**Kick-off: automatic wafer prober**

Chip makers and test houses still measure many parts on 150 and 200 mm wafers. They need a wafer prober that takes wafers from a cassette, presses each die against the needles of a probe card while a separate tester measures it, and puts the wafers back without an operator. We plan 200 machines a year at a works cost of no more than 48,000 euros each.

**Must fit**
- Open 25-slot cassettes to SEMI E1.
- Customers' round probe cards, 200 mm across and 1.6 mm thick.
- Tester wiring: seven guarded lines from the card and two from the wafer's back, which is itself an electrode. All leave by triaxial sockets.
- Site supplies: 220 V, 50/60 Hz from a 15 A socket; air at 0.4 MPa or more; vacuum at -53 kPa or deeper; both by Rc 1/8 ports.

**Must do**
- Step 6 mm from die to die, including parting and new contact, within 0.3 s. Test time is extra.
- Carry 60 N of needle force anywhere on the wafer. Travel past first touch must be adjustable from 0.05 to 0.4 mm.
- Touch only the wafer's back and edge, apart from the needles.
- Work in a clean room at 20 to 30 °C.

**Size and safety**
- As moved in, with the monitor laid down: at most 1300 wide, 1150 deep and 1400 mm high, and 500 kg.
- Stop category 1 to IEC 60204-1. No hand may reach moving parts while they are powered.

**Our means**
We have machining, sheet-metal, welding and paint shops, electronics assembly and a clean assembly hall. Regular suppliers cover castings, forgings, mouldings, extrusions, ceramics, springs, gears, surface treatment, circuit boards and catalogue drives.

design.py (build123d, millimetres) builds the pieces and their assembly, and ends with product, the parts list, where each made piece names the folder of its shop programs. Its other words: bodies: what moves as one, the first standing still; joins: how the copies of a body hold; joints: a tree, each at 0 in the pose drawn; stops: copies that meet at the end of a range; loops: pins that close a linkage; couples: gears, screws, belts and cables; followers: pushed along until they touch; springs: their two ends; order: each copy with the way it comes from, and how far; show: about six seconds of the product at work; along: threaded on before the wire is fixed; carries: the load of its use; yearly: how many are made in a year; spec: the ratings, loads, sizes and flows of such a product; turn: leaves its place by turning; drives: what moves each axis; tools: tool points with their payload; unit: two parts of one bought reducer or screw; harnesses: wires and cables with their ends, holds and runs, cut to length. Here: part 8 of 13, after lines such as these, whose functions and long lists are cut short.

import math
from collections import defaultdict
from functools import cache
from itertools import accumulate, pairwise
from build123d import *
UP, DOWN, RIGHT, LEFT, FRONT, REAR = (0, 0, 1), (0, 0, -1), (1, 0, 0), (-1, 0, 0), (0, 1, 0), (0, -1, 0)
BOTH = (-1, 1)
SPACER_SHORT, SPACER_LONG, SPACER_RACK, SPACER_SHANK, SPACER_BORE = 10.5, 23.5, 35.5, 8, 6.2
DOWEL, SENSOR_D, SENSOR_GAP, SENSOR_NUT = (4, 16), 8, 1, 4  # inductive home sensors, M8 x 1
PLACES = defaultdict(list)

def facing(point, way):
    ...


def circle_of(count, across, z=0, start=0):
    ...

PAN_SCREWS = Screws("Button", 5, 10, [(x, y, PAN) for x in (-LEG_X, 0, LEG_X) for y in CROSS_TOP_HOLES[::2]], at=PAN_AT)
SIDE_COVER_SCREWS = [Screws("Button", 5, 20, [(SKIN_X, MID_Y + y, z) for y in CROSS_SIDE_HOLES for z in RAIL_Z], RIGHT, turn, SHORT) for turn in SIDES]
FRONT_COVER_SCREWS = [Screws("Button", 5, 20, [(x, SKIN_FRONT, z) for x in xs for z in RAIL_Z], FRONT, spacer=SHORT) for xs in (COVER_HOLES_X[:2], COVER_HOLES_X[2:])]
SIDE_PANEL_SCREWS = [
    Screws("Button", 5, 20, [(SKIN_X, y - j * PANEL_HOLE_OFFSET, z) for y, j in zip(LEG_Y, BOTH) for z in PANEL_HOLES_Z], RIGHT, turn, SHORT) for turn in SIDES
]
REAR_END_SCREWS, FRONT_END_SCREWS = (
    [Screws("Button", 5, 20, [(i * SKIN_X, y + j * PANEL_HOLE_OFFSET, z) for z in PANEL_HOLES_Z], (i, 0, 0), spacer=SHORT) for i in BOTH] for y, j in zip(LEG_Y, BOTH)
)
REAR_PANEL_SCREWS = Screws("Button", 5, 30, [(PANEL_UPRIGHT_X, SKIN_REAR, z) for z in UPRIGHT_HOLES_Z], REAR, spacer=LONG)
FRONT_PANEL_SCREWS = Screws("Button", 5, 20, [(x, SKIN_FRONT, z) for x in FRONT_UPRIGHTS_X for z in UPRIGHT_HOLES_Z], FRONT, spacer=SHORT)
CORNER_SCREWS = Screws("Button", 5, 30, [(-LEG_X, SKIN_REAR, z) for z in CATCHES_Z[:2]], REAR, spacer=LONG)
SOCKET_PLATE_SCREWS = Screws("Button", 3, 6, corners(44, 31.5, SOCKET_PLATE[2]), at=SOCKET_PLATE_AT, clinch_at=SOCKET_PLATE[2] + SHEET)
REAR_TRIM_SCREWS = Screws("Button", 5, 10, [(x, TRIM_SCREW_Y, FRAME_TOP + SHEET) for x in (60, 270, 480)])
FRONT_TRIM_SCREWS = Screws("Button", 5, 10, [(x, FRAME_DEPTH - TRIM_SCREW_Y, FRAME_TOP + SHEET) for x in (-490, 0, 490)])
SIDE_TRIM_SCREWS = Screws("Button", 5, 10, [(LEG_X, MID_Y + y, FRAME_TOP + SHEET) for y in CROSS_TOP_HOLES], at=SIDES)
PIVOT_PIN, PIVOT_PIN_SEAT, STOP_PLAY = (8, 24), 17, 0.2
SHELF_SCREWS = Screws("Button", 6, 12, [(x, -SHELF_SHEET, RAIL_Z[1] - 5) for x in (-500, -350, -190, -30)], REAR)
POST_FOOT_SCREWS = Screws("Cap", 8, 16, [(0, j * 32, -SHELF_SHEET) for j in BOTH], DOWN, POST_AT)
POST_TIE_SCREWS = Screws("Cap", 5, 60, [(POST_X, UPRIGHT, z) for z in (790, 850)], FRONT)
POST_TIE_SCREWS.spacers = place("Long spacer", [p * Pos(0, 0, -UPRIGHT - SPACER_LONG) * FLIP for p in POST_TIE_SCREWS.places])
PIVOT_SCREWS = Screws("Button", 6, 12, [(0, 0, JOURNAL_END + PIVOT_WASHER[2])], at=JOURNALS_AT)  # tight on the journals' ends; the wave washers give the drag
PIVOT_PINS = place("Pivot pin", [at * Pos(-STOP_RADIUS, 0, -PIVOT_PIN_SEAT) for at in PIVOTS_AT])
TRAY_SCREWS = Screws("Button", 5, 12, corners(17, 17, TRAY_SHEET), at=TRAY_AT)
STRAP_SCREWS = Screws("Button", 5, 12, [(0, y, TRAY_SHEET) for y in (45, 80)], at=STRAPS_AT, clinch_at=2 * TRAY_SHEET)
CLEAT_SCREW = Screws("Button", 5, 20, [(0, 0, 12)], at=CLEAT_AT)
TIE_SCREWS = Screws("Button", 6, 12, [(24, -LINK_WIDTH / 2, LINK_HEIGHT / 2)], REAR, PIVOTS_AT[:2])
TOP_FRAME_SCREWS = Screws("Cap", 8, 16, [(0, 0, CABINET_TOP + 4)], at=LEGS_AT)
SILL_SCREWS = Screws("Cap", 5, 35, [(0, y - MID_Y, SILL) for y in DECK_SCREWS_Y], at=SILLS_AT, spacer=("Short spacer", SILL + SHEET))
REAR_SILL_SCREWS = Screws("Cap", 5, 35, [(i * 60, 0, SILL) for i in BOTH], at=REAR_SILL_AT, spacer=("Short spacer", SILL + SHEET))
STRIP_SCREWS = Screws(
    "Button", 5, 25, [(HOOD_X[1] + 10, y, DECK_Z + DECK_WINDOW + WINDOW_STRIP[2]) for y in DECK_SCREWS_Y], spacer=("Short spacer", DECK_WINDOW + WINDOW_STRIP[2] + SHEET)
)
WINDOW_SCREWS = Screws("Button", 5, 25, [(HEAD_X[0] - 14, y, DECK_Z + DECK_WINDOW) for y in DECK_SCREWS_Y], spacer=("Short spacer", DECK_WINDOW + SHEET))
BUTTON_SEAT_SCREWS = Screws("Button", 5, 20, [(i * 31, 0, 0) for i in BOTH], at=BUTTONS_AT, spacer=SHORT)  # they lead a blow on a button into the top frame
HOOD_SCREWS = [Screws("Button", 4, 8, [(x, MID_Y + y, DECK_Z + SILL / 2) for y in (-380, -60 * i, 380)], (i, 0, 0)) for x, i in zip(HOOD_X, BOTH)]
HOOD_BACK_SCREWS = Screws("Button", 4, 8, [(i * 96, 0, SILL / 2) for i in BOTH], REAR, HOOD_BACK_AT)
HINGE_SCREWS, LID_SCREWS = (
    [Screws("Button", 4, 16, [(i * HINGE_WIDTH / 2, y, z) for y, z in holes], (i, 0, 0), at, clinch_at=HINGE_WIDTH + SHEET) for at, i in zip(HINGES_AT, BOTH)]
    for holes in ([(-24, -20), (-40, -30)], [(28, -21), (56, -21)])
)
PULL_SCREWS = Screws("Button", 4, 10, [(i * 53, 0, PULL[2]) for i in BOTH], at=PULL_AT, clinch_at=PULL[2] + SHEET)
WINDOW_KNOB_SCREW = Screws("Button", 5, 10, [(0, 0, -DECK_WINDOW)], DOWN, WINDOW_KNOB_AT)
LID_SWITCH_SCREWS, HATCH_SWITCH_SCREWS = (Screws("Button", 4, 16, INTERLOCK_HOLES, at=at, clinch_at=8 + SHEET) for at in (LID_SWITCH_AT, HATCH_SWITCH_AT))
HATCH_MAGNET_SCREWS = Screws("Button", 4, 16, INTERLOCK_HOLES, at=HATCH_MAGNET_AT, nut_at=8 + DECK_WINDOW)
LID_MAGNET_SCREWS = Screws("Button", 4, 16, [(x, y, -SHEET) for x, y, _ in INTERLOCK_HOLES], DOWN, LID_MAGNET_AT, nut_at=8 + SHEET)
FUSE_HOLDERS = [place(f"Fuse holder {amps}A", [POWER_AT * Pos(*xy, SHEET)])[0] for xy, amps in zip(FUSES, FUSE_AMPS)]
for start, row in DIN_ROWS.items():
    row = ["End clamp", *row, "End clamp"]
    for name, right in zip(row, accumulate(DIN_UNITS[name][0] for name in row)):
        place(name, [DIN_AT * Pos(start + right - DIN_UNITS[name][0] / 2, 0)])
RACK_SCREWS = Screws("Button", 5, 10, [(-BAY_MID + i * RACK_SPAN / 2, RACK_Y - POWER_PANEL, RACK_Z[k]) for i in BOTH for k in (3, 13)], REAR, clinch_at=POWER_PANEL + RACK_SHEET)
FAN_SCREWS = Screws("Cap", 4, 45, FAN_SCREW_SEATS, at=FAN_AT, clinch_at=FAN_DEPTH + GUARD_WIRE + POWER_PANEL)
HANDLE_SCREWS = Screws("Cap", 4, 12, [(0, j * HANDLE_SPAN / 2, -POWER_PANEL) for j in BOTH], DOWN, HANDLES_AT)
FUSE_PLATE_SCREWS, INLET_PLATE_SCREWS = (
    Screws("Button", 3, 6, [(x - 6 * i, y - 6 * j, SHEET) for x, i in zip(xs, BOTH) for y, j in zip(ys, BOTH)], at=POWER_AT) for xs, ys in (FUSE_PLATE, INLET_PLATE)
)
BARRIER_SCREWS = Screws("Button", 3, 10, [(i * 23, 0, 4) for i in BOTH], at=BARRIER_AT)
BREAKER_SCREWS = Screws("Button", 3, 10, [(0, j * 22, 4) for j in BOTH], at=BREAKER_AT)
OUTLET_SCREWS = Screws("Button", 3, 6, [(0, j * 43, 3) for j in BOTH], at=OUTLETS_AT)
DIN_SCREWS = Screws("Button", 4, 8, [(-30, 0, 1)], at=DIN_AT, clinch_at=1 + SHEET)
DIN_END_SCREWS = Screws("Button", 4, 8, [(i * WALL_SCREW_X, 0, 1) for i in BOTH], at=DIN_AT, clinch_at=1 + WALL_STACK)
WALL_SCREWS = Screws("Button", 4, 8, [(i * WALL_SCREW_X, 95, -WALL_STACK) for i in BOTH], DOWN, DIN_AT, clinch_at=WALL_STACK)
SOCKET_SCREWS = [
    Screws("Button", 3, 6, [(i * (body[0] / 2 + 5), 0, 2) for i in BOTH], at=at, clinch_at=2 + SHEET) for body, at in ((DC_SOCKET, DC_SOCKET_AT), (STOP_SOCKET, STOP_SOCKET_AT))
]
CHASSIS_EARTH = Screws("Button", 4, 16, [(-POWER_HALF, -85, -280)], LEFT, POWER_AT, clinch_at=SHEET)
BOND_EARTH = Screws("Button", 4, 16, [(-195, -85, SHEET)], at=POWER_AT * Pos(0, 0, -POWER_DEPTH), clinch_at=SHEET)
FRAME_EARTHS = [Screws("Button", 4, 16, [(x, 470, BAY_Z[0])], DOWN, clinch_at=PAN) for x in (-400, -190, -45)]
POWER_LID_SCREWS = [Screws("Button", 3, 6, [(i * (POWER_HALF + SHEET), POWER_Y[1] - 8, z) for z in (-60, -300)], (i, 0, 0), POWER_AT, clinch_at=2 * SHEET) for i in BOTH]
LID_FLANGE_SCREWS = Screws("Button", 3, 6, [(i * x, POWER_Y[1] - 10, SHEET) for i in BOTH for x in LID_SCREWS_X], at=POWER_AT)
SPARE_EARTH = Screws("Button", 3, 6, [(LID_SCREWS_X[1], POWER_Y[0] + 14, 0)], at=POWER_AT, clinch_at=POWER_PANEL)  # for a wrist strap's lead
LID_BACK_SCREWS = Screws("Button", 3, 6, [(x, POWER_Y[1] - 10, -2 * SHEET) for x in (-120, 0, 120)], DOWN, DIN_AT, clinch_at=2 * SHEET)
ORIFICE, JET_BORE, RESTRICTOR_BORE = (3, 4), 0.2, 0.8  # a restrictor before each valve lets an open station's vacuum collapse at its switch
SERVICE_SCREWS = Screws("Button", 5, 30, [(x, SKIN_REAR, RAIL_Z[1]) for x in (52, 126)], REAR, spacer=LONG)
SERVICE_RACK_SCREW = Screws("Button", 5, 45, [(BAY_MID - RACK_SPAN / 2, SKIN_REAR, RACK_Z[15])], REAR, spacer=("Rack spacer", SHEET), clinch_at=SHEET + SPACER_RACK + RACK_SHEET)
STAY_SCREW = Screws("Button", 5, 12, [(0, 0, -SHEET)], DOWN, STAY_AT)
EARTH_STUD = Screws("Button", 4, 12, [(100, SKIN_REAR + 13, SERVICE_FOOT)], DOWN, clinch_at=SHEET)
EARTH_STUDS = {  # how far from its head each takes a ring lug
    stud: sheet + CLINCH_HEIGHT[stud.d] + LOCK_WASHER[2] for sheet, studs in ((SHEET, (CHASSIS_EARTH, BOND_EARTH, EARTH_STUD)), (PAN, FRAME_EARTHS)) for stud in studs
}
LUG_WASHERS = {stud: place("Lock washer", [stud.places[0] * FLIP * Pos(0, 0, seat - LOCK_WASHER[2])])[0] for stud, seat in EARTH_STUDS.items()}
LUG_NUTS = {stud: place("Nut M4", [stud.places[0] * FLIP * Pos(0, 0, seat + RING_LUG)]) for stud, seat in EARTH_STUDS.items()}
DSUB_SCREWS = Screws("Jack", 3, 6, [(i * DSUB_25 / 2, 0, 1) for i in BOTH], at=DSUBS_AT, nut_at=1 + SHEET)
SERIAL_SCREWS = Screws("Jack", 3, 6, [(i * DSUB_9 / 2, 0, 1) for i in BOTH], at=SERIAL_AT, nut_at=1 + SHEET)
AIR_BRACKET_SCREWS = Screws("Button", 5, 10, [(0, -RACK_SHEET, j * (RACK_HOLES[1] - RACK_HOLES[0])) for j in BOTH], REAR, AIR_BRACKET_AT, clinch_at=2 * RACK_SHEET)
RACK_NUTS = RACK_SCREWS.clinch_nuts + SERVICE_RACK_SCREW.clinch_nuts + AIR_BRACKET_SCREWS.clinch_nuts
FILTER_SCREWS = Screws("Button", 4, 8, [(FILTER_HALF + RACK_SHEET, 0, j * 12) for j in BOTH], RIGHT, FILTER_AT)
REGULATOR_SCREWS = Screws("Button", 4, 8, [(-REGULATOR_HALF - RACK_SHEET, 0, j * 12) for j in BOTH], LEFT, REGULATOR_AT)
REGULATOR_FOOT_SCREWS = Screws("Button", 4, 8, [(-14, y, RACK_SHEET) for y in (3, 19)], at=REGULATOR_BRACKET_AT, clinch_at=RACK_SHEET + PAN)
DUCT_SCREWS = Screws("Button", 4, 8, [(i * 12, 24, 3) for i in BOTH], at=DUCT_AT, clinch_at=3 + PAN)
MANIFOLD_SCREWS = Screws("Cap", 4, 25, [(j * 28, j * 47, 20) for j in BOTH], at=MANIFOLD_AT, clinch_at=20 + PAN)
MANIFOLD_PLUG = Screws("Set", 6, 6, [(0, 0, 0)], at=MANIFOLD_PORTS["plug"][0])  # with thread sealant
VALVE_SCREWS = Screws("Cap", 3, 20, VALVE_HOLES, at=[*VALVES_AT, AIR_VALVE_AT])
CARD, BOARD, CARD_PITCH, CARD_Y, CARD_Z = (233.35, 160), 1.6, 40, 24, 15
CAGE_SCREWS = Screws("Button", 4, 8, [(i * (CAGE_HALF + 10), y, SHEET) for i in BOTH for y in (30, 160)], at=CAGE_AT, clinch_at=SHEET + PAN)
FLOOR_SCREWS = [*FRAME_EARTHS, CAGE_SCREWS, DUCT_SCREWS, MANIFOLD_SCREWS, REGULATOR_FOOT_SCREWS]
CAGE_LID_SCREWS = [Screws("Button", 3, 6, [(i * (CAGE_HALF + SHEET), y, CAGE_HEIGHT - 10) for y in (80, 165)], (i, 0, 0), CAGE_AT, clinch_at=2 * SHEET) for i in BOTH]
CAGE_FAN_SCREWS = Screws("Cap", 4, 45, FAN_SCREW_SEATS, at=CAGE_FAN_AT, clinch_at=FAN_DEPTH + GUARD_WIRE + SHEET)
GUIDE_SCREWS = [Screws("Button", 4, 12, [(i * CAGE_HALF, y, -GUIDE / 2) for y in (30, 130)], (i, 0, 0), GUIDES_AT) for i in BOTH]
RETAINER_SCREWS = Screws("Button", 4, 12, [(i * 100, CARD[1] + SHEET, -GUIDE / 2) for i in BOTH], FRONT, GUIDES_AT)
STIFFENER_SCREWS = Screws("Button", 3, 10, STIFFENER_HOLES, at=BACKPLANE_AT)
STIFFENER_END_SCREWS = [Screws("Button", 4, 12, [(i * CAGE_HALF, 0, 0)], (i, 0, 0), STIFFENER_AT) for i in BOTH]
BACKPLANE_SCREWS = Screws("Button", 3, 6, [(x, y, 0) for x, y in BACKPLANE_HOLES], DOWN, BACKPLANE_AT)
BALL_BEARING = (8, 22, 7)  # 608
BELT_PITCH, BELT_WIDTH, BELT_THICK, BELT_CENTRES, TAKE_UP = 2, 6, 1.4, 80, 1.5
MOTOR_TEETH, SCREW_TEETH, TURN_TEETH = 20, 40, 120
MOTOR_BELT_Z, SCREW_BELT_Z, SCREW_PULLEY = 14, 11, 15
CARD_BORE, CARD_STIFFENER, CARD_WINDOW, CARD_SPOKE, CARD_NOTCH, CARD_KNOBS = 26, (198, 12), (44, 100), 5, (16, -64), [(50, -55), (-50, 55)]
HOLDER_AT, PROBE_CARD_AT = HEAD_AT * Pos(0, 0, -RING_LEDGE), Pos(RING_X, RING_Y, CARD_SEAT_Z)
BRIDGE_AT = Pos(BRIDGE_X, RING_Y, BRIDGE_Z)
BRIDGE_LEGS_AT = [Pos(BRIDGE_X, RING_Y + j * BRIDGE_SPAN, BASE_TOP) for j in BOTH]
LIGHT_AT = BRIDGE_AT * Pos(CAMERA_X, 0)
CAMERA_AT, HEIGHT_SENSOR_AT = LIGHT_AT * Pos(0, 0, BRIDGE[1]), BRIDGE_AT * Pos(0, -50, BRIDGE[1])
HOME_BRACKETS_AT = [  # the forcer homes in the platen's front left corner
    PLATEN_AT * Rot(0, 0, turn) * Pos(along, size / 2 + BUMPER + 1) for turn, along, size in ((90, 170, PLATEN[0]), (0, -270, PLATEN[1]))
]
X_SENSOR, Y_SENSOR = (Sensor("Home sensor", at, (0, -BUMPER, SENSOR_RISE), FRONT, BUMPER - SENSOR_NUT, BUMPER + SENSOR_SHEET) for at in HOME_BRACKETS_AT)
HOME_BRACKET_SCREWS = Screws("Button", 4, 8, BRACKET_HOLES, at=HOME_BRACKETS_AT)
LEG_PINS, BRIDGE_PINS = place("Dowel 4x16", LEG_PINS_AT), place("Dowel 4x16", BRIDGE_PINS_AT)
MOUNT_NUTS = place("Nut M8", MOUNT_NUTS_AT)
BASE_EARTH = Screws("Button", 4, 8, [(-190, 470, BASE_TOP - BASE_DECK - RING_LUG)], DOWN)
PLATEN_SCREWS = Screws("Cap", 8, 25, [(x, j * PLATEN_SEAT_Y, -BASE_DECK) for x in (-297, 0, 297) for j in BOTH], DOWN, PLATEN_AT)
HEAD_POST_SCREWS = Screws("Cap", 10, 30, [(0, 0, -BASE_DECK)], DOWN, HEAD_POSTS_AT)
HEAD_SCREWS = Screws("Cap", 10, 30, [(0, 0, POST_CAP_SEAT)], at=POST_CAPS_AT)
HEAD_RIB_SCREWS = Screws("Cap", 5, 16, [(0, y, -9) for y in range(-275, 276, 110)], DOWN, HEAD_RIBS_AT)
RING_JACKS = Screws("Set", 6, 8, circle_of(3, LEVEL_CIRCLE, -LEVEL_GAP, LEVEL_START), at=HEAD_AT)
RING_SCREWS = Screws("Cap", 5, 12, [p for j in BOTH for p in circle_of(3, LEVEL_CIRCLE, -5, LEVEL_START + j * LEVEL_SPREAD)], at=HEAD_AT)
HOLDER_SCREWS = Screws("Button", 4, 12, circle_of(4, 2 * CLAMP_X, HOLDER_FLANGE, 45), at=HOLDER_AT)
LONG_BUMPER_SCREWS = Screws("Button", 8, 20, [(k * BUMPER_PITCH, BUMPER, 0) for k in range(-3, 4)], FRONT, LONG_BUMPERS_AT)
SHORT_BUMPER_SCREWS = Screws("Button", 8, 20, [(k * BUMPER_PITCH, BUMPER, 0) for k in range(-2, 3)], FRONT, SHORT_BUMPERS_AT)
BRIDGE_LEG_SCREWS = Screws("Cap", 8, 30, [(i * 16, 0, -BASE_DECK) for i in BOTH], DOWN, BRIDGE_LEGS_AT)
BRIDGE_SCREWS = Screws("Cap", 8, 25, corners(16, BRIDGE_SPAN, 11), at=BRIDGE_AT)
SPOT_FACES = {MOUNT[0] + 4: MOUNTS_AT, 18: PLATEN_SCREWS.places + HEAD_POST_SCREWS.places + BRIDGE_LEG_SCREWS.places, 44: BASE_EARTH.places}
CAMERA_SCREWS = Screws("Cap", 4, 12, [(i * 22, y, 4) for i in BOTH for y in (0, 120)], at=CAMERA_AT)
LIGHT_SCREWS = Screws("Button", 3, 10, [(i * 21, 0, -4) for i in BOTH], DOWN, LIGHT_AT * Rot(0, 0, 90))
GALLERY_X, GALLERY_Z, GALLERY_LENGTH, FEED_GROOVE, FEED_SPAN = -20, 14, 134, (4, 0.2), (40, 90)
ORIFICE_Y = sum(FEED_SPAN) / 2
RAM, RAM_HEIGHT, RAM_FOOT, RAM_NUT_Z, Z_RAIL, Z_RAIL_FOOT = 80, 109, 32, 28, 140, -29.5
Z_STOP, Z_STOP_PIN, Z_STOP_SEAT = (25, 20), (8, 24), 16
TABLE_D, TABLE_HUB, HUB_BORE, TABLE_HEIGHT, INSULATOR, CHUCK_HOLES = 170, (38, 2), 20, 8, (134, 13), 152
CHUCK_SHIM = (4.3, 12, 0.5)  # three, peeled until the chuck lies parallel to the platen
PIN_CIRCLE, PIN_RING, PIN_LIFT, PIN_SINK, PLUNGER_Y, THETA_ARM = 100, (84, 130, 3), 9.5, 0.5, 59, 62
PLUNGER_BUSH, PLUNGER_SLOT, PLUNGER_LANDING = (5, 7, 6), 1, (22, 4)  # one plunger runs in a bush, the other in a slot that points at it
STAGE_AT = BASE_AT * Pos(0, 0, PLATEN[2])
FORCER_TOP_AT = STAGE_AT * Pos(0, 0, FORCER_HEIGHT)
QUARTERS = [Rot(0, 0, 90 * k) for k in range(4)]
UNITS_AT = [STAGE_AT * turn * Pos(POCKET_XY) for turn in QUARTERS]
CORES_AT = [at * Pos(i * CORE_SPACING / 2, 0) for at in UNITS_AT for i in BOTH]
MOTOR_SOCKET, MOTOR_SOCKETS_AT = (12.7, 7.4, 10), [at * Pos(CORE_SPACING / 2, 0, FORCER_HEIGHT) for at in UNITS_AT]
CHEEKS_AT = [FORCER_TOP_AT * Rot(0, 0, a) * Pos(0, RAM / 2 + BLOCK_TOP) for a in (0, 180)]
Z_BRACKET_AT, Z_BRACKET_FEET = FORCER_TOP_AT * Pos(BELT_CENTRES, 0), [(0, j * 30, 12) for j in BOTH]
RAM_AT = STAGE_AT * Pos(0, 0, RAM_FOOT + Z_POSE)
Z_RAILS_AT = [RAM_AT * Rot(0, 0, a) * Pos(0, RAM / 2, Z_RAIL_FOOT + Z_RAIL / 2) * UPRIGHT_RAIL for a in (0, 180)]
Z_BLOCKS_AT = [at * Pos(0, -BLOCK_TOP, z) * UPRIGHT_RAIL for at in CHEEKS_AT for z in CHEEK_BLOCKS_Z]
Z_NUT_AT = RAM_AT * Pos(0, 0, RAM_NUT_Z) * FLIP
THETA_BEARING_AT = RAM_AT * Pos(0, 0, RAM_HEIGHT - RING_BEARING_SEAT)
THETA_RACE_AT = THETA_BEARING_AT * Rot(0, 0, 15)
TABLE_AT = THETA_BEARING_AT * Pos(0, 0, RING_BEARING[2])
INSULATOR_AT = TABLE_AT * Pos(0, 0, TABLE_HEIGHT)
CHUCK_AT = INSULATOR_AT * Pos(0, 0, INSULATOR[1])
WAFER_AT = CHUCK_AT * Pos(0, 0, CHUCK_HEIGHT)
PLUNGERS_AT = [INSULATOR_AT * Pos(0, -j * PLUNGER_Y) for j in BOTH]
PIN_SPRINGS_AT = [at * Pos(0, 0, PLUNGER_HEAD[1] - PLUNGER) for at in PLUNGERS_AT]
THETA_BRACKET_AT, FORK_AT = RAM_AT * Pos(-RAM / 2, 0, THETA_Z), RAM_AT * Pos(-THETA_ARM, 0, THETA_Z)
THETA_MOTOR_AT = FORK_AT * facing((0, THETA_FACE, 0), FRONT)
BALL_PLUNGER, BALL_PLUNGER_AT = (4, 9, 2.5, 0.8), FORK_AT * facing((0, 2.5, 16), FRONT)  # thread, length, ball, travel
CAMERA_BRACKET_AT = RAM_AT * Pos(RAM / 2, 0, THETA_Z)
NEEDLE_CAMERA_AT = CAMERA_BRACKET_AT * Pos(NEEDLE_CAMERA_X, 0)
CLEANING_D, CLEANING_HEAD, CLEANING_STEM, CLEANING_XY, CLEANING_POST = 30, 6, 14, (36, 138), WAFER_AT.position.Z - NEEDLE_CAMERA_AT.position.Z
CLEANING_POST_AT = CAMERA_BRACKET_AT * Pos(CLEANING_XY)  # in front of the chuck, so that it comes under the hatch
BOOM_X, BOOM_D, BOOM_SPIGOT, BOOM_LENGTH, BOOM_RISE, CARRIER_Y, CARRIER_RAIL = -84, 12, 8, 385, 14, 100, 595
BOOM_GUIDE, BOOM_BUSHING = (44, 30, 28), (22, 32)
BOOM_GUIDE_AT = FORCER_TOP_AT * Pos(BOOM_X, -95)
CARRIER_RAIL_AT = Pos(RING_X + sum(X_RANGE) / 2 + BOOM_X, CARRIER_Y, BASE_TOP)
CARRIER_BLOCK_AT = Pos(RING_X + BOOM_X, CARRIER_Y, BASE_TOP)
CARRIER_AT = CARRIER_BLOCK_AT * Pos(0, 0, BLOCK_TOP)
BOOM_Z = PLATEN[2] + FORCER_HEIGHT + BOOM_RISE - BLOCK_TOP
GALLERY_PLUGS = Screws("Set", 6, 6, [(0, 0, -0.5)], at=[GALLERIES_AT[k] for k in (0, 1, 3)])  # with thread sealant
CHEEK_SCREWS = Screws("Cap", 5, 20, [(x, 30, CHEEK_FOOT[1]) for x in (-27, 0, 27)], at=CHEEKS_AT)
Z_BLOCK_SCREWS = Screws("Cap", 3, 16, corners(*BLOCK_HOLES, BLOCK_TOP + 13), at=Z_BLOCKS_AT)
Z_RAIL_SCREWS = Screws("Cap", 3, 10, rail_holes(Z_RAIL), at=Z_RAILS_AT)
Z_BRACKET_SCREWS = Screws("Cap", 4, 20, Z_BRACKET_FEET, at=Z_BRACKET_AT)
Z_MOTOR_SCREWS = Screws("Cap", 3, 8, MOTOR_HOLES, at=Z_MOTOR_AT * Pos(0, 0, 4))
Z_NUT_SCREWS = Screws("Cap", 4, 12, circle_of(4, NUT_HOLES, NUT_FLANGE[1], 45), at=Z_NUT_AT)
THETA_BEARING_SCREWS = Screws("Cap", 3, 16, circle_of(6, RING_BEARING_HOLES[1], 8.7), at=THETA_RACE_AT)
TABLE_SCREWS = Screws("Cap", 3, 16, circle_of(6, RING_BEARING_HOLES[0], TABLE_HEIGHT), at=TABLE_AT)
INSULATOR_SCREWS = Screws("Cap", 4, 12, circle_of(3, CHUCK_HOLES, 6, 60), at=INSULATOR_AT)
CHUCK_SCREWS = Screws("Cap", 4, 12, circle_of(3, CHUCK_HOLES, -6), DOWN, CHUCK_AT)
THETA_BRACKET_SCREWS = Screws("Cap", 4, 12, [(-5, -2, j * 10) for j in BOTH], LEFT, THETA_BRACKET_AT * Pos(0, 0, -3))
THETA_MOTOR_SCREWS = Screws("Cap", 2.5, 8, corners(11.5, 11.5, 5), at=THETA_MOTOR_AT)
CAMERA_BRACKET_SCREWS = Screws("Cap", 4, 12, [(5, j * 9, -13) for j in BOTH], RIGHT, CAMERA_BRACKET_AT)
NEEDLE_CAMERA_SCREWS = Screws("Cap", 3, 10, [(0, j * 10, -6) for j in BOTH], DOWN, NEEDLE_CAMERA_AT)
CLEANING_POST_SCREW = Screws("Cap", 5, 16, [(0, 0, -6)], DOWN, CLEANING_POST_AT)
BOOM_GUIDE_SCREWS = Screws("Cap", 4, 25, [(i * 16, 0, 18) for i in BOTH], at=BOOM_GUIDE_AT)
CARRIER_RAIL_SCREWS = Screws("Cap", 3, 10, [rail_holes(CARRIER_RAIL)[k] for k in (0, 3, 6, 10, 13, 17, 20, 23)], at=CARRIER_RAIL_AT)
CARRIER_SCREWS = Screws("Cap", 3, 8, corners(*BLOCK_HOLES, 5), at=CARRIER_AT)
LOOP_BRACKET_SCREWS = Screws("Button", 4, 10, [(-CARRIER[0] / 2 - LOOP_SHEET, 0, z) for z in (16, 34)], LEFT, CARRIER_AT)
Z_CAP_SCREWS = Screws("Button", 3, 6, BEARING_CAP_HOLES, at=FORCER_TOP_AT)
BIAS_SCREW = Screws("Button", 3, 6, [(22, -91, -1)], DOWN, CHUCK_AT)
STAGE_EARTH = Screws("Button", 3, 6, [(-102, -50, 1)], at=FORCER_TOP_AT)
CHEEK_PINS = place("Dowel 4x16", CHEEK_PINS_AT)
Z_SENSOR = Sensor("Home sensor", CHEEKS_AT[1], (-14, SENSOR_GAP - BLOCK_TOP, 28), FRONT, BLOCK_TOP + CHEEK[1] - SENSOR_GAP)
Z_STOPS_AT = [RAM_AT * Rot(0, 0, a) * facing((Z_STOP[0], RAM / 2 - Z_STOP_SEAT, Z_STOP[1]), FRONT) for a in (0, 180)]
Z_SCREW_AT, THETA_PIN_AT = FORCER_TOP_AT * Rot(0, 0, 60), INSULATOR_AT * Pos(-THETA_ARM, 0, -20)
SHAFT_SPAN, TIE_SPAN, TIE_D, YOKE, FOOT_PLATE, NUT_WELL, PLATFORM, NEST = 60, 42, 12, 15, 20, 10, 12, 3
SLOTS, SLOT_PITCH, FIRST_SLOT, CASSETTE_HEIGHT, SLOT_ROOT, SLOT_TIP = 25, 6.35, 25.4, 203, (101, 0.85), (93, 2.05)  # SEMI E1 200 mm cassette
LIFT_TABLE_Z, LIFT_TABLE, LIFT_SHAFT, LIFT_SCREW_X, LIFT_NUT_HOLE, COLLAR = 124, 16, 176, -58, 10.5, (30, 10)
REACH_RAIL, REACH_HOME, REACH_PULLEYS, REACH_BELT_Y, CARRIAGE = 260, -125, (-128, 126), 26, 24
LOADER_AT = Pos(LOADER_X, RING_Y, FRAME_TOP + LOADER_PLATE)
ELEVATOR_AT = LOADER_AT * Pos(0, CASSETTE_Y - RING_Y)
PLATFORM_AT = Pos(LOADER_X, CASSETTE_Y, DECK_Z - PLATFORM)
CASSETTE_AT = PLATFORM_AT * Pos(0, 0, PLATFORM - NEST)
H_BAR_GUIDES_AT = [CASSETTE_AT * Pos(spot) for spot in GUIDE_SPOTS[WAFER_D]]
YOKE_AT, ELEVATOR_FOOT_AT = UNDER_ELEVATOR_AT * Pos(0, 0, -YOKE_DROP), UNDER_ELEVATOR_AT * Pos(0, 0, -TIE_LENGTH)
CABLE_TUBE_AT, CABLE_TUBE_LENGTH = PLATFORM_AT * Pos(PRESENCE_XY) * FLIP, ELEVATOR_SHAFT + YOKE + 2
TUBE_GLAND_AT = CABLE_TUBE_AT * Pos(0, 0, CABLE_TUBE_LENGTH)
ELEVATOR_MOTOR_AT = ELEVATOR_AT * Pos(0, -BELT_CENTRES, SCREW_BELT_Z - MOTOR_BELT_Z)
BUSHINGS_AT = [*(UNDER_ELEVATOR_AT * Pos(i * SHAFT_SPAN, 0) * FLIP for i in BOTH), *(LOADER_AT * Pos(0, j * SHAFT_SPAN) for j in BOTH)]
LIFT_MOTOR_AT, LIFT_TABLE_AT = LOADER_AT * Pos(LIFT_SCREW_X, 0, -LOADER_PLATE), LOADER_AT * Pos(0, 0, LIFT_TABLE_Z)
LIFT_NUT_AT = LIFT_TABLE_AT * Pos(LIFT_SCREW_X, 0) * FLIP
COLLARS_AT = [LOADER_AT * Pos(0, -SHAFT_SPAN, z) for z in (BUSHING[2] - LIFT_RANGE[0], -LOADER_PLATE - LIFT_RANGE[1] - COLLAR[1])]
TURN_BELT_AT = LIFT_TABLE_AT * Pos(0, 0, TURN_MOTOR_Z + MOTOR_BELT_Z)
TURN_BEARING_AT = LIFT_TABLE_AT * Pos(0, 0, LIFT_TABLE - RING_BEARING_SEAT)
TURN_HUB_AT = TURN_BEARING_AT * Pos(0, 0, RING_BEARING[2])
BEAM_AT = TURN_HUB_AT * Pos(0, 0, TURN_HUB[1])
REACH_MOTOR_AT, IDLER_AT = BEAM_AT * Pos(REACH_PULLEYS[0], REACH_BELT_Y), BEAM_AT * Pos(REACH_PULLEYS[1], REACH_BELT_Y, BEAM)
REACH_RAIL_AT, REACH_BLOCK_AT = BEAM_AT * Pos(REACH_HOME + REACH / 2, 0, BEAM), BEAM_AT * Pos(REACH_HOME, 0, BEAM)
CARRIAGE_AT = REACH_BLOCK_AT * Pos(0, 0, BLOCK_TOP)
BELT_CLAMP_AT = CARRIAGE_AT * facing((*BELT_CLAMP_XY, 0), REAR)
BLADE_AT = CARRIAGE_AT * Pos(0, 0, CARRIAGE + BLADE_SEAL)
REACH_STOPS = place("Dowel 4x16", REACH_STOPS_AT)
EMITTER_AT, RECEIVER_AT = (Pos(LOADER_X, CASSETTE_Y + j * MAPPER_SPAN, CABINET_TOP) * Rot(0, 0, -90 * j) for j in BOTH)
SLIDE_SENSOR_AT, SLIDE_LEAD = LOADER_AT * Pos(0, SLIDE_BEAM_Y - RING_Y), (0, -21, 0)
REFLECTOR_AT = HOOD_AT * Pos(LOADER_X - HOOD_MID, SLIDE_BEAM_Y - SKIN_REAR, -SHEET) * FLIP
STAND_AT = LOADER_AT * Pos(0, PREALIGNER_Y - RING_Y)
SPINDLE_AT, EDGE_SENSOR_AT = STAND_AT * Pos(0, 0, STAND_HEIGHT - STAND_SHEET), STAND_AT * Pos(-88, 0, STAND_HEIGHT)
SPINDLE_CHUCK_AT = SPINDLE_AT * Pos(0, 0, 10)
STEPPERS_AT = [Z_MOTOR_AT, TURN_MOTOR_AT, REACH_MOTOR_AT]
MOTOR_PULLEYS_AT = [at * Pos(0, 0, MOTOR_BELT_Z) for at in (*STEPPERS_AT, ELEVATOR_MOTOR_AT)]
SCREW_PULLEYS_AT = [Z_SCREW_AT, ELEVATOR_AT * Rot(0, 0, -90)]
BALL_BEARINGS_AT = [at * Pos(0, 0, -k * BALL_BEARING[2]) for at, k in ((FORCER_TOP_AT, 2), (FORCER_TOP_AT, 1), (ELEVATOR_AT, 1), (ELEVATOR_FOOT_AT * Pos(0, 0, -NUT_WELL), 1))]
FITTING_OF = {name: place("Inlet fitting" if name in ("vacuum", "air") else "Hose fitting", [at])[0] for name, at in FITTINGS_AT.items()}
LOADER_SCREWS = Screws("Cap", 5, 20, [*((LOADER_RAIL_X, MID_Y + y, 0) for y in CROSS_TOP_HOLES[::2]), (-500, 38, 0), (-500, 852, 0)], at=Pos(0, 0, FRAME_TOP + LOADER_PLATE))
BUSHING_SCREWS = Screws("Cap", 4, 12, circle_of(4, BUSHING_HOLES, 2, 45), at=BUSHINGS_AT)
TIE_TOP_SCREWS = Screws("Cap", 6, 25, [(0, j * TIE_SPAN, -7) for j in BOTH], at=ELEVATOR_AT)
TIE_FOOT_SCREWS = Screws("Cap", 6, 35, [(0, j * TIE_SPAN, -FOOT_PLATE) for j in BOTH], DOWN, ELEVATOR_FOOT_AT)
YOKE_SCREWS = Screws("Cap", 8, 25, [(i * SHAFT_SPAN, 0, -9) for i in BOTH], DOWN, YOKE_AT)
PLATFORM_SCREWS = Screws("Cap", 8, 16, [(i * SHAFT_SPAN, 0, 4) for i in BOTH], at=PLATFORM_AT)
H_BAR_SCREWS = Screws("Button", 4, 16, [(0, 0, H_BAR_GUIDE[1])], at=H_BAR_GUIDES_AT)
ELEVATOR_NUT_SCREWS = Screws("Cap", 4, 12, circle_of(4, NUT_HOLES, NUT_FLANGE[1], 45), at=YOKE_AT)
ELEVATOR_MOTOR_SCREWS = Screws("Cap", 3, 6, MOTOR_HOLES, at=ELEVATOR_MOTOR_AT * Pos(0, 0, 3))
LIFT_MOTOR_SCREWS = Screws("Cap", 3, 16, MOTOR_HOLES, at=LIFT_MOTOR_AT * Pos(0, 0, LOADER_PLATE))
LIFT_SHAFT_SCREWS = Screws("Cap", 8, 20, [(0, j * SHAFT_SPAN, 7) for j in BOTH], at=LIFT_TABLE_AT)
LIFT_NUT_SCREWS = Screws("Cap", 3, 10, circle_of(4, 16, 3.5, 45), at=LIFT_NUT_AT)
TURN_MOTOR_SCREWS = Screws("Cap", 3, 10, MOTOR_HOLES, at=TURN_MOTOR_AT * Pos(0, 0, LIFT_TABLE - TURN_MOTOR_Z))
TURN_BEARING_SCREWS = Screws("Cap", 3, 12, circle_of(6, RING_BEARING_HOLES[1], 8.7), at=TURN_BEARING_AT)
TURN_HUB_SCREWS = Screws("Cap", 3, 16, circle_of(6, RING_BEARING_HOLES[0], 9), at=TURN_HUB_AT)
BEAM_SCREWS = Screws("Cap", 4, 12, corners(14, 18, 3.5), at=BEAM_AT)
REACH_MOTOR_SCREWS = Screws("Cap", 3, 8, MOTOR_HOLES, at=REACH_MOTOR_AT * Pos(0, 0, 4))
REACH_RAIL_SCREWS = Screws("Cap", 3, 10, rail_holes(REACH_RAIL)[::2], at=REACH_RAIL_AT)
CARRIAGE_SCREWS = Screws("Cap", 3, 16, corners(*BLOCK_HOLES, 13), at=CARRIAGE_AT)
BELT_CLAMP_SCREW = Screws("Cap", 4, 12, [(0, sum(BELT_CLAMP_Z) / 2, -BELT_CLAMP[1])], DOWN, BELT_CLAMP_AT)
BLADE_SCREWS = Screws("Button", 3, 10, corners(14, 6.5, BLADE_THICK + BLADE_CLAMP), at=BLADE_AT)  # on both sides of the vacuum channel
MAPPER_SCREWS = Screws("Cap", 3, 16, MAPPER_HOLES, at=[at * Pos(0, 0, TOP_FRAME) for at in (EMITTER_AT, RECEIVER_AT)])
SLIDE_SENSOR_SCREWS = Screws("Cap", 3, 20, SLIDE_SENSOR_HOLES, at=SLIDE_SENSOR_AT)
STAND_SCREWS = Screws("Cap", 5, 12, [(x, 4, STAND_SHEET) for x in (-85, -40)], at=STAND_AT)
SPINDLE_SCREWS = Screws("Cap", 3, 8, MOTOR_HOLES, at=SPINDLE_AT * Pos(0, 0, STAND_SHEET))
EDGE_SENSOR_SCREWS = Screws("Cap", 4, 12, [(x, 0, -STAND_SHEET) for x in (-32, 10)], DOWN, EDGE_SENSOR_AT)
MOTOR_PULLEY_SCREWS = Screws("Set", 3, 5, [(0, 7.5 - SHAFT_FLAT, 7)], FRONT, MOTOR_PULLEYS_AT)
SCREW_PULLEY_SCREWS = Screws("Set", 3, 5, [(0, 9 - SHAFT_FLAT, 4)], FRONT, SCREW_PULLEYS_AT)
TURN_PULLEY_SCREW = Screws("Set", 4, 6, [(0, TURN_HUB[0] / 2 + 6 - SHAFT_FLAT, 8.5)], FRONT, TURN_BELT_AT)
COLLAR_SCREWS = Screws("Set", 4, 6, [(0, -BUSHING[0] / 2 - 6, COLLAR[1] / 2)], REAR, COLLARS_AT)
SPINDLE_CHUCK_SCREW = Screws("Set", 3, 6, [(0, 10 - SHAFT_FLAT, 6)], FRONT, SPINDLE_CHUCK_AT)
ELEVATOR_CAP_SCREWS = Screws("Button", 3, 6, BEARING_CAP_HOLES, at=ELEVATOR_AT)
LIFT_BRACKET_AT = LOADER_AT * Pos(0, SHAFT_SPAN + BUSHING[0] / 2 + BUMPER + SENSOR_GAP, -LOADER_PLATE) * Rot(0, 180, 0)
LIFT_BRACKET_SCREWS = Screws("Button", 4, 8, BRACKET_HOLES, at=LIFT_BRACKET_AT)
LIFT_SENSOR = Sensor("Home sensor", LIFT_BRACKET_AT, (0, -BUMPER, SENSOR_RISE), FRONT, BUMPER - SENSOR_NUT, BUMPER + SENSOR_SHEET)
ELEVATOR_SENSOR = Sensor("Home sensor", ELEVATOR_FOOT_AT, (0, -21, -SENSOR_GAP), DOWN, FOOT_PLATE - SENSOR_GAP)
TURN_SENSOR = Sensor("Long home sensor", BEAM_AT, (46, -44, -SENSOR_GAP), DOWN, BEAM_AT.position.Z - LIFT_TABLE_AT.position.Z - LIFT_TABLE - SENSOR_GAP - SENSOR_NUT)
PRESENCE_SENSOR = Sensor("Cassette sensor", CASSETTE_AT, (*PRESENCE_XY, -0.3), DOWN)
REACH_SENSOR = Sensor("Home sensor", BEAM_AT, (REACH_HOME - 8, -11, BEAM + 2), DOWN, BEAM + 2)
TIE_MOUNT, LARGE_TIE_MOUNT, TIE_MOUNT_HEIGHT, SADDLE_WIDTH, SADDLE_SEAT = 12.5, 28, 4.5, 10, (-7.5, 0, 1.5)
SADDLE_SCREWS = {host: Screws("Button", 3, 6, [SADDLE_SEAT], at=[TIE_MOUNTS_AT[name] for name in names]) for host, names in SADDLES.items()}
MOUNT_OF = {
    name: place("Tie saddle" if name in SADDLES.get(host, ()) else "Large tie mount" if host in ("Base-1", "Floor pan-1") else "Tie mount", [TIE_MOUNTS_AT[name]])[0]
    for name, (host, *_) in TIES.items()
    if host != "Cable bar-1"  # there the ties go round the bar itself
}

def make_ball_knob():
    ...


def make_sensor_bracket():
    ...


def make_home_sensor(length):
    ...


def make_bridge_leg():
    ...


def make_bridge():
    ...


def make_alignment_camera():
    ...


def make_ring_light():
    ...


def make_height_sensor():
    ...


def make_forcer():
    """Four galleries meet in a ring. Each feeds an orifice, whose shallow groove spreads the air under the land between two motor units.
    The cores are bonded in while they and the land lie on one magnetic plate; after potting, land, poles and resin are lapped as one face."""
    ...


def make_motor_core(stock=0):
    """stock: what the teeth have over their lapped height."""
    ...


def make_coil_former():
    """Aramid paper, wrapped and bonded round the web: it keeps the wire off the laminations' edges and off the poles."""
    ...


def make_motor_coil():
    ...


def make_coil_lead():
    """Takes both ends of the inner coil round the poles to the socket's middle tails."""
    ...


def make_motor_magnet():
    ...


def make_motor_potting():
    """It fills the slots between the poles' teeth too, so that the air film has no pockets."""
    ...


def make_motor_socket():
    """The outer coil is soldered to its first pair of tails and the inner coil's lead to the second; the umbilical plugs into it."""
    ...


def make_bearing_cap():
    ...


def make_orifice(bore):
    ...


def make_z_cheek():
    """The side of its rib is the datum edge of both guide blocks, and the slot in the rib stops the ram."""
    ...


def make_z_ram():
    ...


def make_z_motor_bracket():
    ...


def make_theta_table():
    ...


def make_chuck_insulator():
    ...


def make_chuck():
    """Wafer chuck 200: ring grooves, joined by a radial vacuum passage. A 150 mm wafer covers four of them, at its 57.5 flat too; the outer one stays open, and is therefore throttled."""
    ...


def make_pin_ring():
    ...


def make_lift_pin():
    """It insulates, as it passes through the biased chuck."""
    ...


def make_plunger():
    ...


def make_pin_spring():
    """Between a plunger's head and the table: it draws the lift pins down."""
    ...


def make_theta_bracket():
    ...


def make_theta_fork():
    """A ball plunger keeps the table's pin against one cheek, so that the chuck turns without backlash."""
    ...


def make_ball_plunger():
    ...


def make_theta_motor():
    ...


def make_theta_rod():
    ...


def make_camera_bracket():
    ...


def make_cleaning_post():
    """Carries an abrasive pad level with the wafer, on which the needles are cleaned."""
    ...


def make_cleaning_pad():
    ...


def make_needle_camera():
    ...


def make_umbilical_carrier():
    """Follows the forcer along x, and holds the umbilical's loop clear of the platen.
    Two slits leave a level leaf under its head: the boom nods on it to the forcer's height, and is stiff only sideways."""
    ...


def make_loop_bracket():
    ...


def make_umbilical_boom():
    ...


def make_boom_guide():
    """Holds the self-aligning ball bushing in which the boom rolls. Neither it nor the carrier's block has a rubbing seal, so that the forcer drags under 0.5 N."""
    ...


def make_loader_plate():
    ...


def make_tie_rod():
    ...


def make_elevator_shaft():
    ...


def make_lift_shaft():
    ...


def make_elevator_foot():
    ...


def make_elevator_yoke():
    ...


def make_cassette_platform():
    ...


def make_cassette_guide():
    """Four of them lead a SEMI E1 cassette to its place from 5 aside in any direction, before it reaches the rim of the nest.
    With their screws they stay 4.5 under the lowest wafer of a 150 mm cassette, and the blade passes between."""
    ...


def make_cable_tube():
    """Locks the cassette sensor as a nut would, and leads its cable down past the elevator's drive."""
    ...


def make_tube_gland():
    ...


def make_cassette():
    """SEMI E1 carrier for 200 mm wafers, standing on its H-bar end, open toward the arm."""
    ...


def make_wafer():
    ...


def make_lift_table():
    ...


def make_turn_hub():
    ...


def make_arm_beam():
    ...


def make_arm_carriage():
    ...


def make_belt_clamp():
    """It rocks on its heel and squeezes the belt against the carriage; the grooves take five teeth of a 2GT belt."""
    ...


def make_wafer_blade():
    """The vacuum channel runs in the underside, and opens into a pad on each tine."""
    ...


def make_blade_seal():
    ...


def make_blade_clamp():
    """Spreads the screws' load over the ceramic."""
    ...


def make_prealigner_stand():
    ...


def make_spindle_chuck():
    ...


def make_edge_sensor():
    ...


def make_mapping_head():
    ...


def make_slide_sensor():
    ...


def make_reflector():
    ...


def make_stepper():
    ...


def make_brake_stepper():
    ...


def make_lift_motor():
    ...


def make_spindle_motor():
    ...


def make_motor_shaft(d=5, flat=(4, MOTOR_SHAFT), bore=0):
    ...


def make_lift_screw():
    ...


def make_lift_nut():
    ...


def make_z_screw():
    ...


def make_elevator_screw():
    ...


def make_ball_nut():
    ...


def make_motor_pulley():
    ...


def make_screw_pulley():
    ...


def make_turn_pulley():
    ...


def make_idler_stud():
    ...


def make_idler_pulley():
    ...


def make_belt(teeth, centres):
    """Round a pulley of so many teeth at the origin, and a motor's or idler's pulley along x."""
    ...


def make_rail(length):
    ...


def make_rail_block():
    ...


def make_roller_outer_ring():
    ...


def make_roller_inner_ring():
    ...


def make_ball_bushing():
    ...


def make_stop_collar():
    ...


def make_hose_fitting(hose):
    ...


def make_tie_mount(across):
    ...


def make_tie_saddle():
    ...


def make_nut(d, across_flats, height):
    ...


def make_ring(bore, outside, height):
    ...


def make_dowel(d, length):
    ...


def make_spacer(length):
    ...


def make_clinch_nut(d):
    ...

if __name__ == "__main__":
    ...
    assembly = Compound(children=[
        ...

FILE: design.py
        *[PROBE_CARD_AT * Pos(*p, BOARD + CARD_STIFFENER[1]) * make_ball_knob() for p in CARD_KNOBS],  # Card knob
        *[at * make_bridge_leg() for at in BRIDGE_LEGS_AT],  # Bridge leg
        BRIDGE_AT * make_bridge(),  # Bridge-1
        CAMERA_AT * make_alignment_camera(),  # Alignment camera-1
        LIGHT_AT * make_ring_light(),  # Ring light-1
        HEIGHT_SENSOR_AT * make_height_sensor(),  # Height sensor-1
        CARRIER_RAIL_AT * make_rail(CARRIER_RAIL),  # Carrier rail-1
        CARRIER_BLOCK_AT * make_rail_block(),  # Carrier block-1
        CARRIER_AT * make_umbilical_carrier(),  # Umbilical carrier-1
        CARRIER_AT * make_loop_bracket(),  # Loop bracket-1
        CARRIER_AT * facing((0, -15, BOOM_Z), FRONT) * make_umbilical_boom(),  # Umbilical boom-1
        BOOM_GUIDE_AT * facing((0, -BOOM_BUSHING[1] / 2, BOOM_RISE), FRONT) * make_ring(BOOM_D + 0.04, *BOOM_BUSHING),  # Boom bushing-1
        BOOM_GUIDE_AT * make_boom_guide(),  # Boom guide-1
        STAGE_AT * make_forcer(),  # Forcer-1
        *[at * make_motor_core() for at in CORES_AT],  # Motor core
        *[at * make_motor_coil() for at in CORES_AT],  # Motor coil
        *[at * make_coil_former() for at in CORES_AT],  # Coil former
        *[at * make_coil_lead() for at in UNITS_AT],  # Coil lead
        *[at * make_motor_magnet() for at in UNITS_AT],  # Motor magnet
        *[at * make_motor_potting() for at in UNITS_AT],  # Motor potting
        *[at * make_motor_socket() for at in MOTOR_SOCKETS_AT],  # Motor socket
        *[STAGE_AT * turn * Pos(GALLERY_X, ORIFICE_Y, FEED_GROOVE[1]) * make_orifice(JET_BORE) for turn in QUARTERS],  # Air orifice
        *[at * make_hose_fitting(4) for at in PLACES["Hose fitting"]],  # Hose fitting
        *[at * make_z_cheek() for at in CHEEKS_AT],  # Z cheek
        *[at * make_rail(Z_RAIL) for at in Z_RAILS_AT],  # Z rail
        *[at * make_rail_block() for at in Z_BLOCKS_AT],  # Z block
        RAM_AT * make_z_ram(),  # Z ram-1
        *[at * make_dowel(*Z_STOP_PIN) for at in Z_STOPS_AT],  # Z stop pin
        Z_SCREW_AT * make_z_screw(),  # Z screw-1
        Z_NUT_AT * make_ball_nut(),  # Z nut-1
        Z_BRACKET_AT * make_z_motor_bracket(),  # Z motor bracket-1
        THETA_BRACKET_AT * make_theta_bracket(),  # Theta bracket-1
        THETA_MOTOR_AT * make_theta_motor(),  # Theta motor-1
        THETA_MOTOR_AT * make_theta_rod(),  # Theta rod-1
        FORK_AT * make_theta_fork(),  # Theta fork-1
        BALL_PLUNGER_AT * make_ball_plunger(),  # Ball plunger-1
        THETA_PIN_AT * make_dowel(5, 20),  # Theta pin-1
        TABLE_AT * make_theta_table(),  # Theta table-1
        INSULATOR_AT * make_chuck_insulator(),  # Chuck insulator-1
        *[INSULATOR_AT * Pos(p) * make_ring(*CHUCK_SHIM) for p in circle_of(3, CHUCK_HOLES, start=60)],  # Chuck shim
        CHUCK_AT * make_chuck(),  # Chuck-1
        INSULATOR_AT * make_pin_ring(),  # Pin ring-1
        *[INSULATOR_AT * Pos(p) * make_lift_pin() for p in circle_of(3, PIN_CIRCLE)],  # Lift pin
        *[at * make_plunger() for at in PLUNGERS_AT],  # Plunger
        PLUNGERS_AT[0] * Pos(0, 0, -PLUNGER_BUSH[2]) * make_ring(*PLUNGER_BUSH),  # Plunger bush-1
        *[at * make_pin_spring() for at in PIN_SPRINGS_AT],  # Pin spring
        CAMERA_BRACKET_AT * make_camera_bracket(),  # Camera bracket-1
        NEEDLE_CAMERA_AT * make_needle_camera(),  # Needle camera-1
        CLEANING_POST_AT * make_cleaning_post(),  # Cleaning post-1
        CLEANING_POST_AT * Pos(0, 0, CLEANING_POST) * make_cleaning_pad(),  # Cleaning pad-1
        LOADER_AT * make_loader_plate(),  # Loader plate-1
        *[at * make_ball_bushing() for at in BUSHINGS_AT],  # Ball bushing

        *[ELEVATOR_FOOT_AT * Pos(0, j * TIE_SPAN) * make_tie_rod() for j in BOTH],  # Tie rod
        ELEVATOR_FOOT_AT * make_elevator_foot(),  # Elevator foot-1
        SCREW_PULLEYS_AT[1] * make_elevator_screw(),  # Elevator screw-1
        YOKE_AT * make_ball_nut(),  # Elevator nut-1
        YOKE_AT * make_elevator_yoke(),  # Elevator yoke-1
        *[YOKE_AT * Pos(i * SHAFT_SPAN, 0) * make_elevator_shaft() for i in BOTH],  # Elevator shaft
        PLATFORM_AT * make_cassette_platform(),  # Cassette platform-1
        *[at * make_cassette_guide() for at in H_BAR_GUIDES_AT],  # Cassette guide
        PRESENCE_SENSOR.at * make_home_sensor(PRESENCE_SENSOR.length),  # Cassette sensor-1
        CABLE_TUBE_AT * make_cable_tube(),  # Cable tube-1
        TUBE_GLAND_AT * make_tube_gland(),  # Tube gland-1
        ELEVATOR_MOTOR_AT * make_brake_stepper(),  # Elevator motor-1
        ELEVATOR_MOTOR_AT * make_motor_shaft(),  # Elevator motor shaft-1
        CASSETTE_AT * make_cassette(),  # Cassette-1
        WAFER_AT * make_wafer(),  # Wafer-1
        *[CASSETTE_AT * Pos(0, 0, FIRST_SLOT + k * SLOT_PITCH - 1) * make_wafer() for k in range(1, SLOTS)],  # Wafer
        LIFT_MOTOR_AT * make_lift_motor(),  # Lift motor-1
        LIFT_MOTOR_AT * make_lift_screw(),  # Lift screw-1
        LIFT_NUT_AT * make_lift_nut(),  # Lift nut-1
        *[LIFT_TABLE_AT * Pos(0, j * SHAFT_SPAN, -LIFT_SHAFT) * make_lift_shaft() for j in BOTH],  # Lift shaft
        *[at * make_stop_collar() for at in COLLARS_AT],  # Stop collar
        LIFT_TABLE_AT * make_lift_table(),  # Lift table-1
        TURN_HUB_AT * make_turn_hub(),  # Turn hub-1
        TURN_BELT_AT * make_turn_pulley(),  # Turn pulley-1
        TURN_BELT_AT * make_belt(TURN_TEETH, BELT_CENTRES),  # Turn belt-1
        BEAM_AT * make_arm_beam(),  # Arm beam-1
        REACH_RAIL_AT * make_rail(REACH_RAIL),  # Reach rail-1
        REACH_BLOCK_AT * make_rail_block(),  # Reach block-1
        IDLER_AT * make_idler_stud(),  # Idler stud-1
        IDLER_AT * make_idler_pulley(),  # Idler pulley-1
        MOTOR_PULLEYS_AT[2] * make_belt(MOTOR_TEETH, REACH_PULLEYS[1] - REACH_PULLEYS[0]),  # Reach belt-1
        CARRIAGE_AT * make_arm_carriage(),  # Arm carriage-1
        BELT_CLAMP_AT * make_belt_clamp(),  # Belt clamp-1
        BLADE_AT * make_wafer_blade(),  # Wafer blade-1
        BLADE_AT * make_blade_seal(),  # Blade seal-1
        BLADE_AT * make_blade_clamp(),  # Blade clamp-1
        EMITTER_AT * make_mapping_head(),  # Mapping emitter-1
        RECEIVER_AT * make_mapping_head(),  # Mapping receiver-1
        SLIDE_SENSOR_AT * make_slide_sensor(),  # Protrusion sensor-1
        REFLECTOR_AT * make_reflector(),  # Reflector-1
        STAND_AT * make_prealigner_stand(),  # Prealigner stand-1
        SPINDLE_AT * make_spindle_motor(),  # Spindle motor-1
        SPINDLE_AT * make_motor_shaft(8, (13, 19), 4),  # Spindle shaft-1
        SPINDLE_CHUCK_AT * make_spindle_chuck(),  # Spindle chuck-1
        EDGE_SENSOR_AT * make_edge_sensor(),  # Edge sensor-1
        *[at * make_stepper() for at in STEPPERS_AT],  # Stepper
        *[at * make_motor_shaft() for at in STEPPERS_AT],  # Stepper shaft
        *[at * make_motor_pulley() for at in MOTOR_PULLEYS_AT],  # Motor pulley
        *[at * make_screw_pulley() for at in SCREW_PULLEYS_AT],  # Screw pulley
        *[at * Pos(0, 0, SCREW_BELT_Z) * make_belt(SCREW_TEETH, BELT_CENTRES) for at in (FORCER_TOP_AT, SCREW_PULLEYS_AT[1])],  # Screw belt
        FORCER_TOP_AT * Pos(0, 0, -2 * BALL_BEARING[2] - 4) * make_nut(8, 13, 4),  # Bearing nut-1
        ELEVATOR_AT * Pos(0, 0, SCREW_PULLEY) * make_nut(8, 13, 4),  # Bearing nut-2
        *[at * make_ring(BALL_BEARING[0], 12.5, BALL_BEARING[2]) for at in BALL_BEARINGS_AT],  # Bearing inner ring
        *[at * make_ring(12.6, *BALL_BEARING[1:]) for at in BALL_BEARINGS_AT],  # Bearing outer ring
        *[at * make_roller_outer_ring() for at in (THETA_RACE_AT, TURN_BEARING_AT)],  # Roller outer ring
        *[at * make_roller_inner_ring() for at in (THETA_BEARING_AT, TURN_BEARING_AT)],  # Roller inner ring
        *[at * make_bearing_cap() for at in (FORCER_TOP_AT, ELEVATOR_AT)],  # Bearing cap
        *[at * make_sensor_bracket() for at in (*HOME_BRACKETS_AT, LIFT_BRACKET_AT)],  # Sensor bracket
        *[at * make_home_sensor(X_SENSOR.length) for at in PLACES["Home sensor"]],  # Home sensor
        *[at * make_home_sensor(TURN_SENSOR.length) for at in PLACES["Long home sensor"]],  # Long home sensor
        *[at * make_nut(SENSOR_D, 13, SENSOR_NUT) for at in PLACES["Sensor nut"]],  # Sensor nut
        *[at * make_tie_mount(TIE_MOUNT) for at in PLACES["Tie mount"]],  # Tie mount
        *[at * make_tie_mount(LARGE_TIE_MOUNT) for at in PLACES["Large tie mount"]],  # Large tie mount
        *[at * make_tie_saddle() for at in PLACES["Tie saddle"]],  # Tie saddle
        *[at * make_dowel(*PIVOT_PIN) for at in PLACES["Pivot pin"]],  # Pivot pin
        *[at * make_dowel(4, 16) for at in PLACES["Dowel 4x16"]],  # Dowel 4x16
        *[at * make_spacer(SPACER_SHORT) for at in PLACES["Short spacer"]],  # Short spacer
        *[at * make_spacer(SPACER_LONG) for at in PLACES["Long spacer"]],  # Long spacer
        *[at * make_spacer(SPACER_RACK) for at in PLACES["Rack spacer"]],  # Rack spacer
        *[at * make_clinch_nut(3) for at in PLACES["Clinch nut M3"]],  # Clinch nut M3
        *[at * make_clinch_nut(4) for at in PLACES["Clinch nut M4"]],  # Clinch nut M4
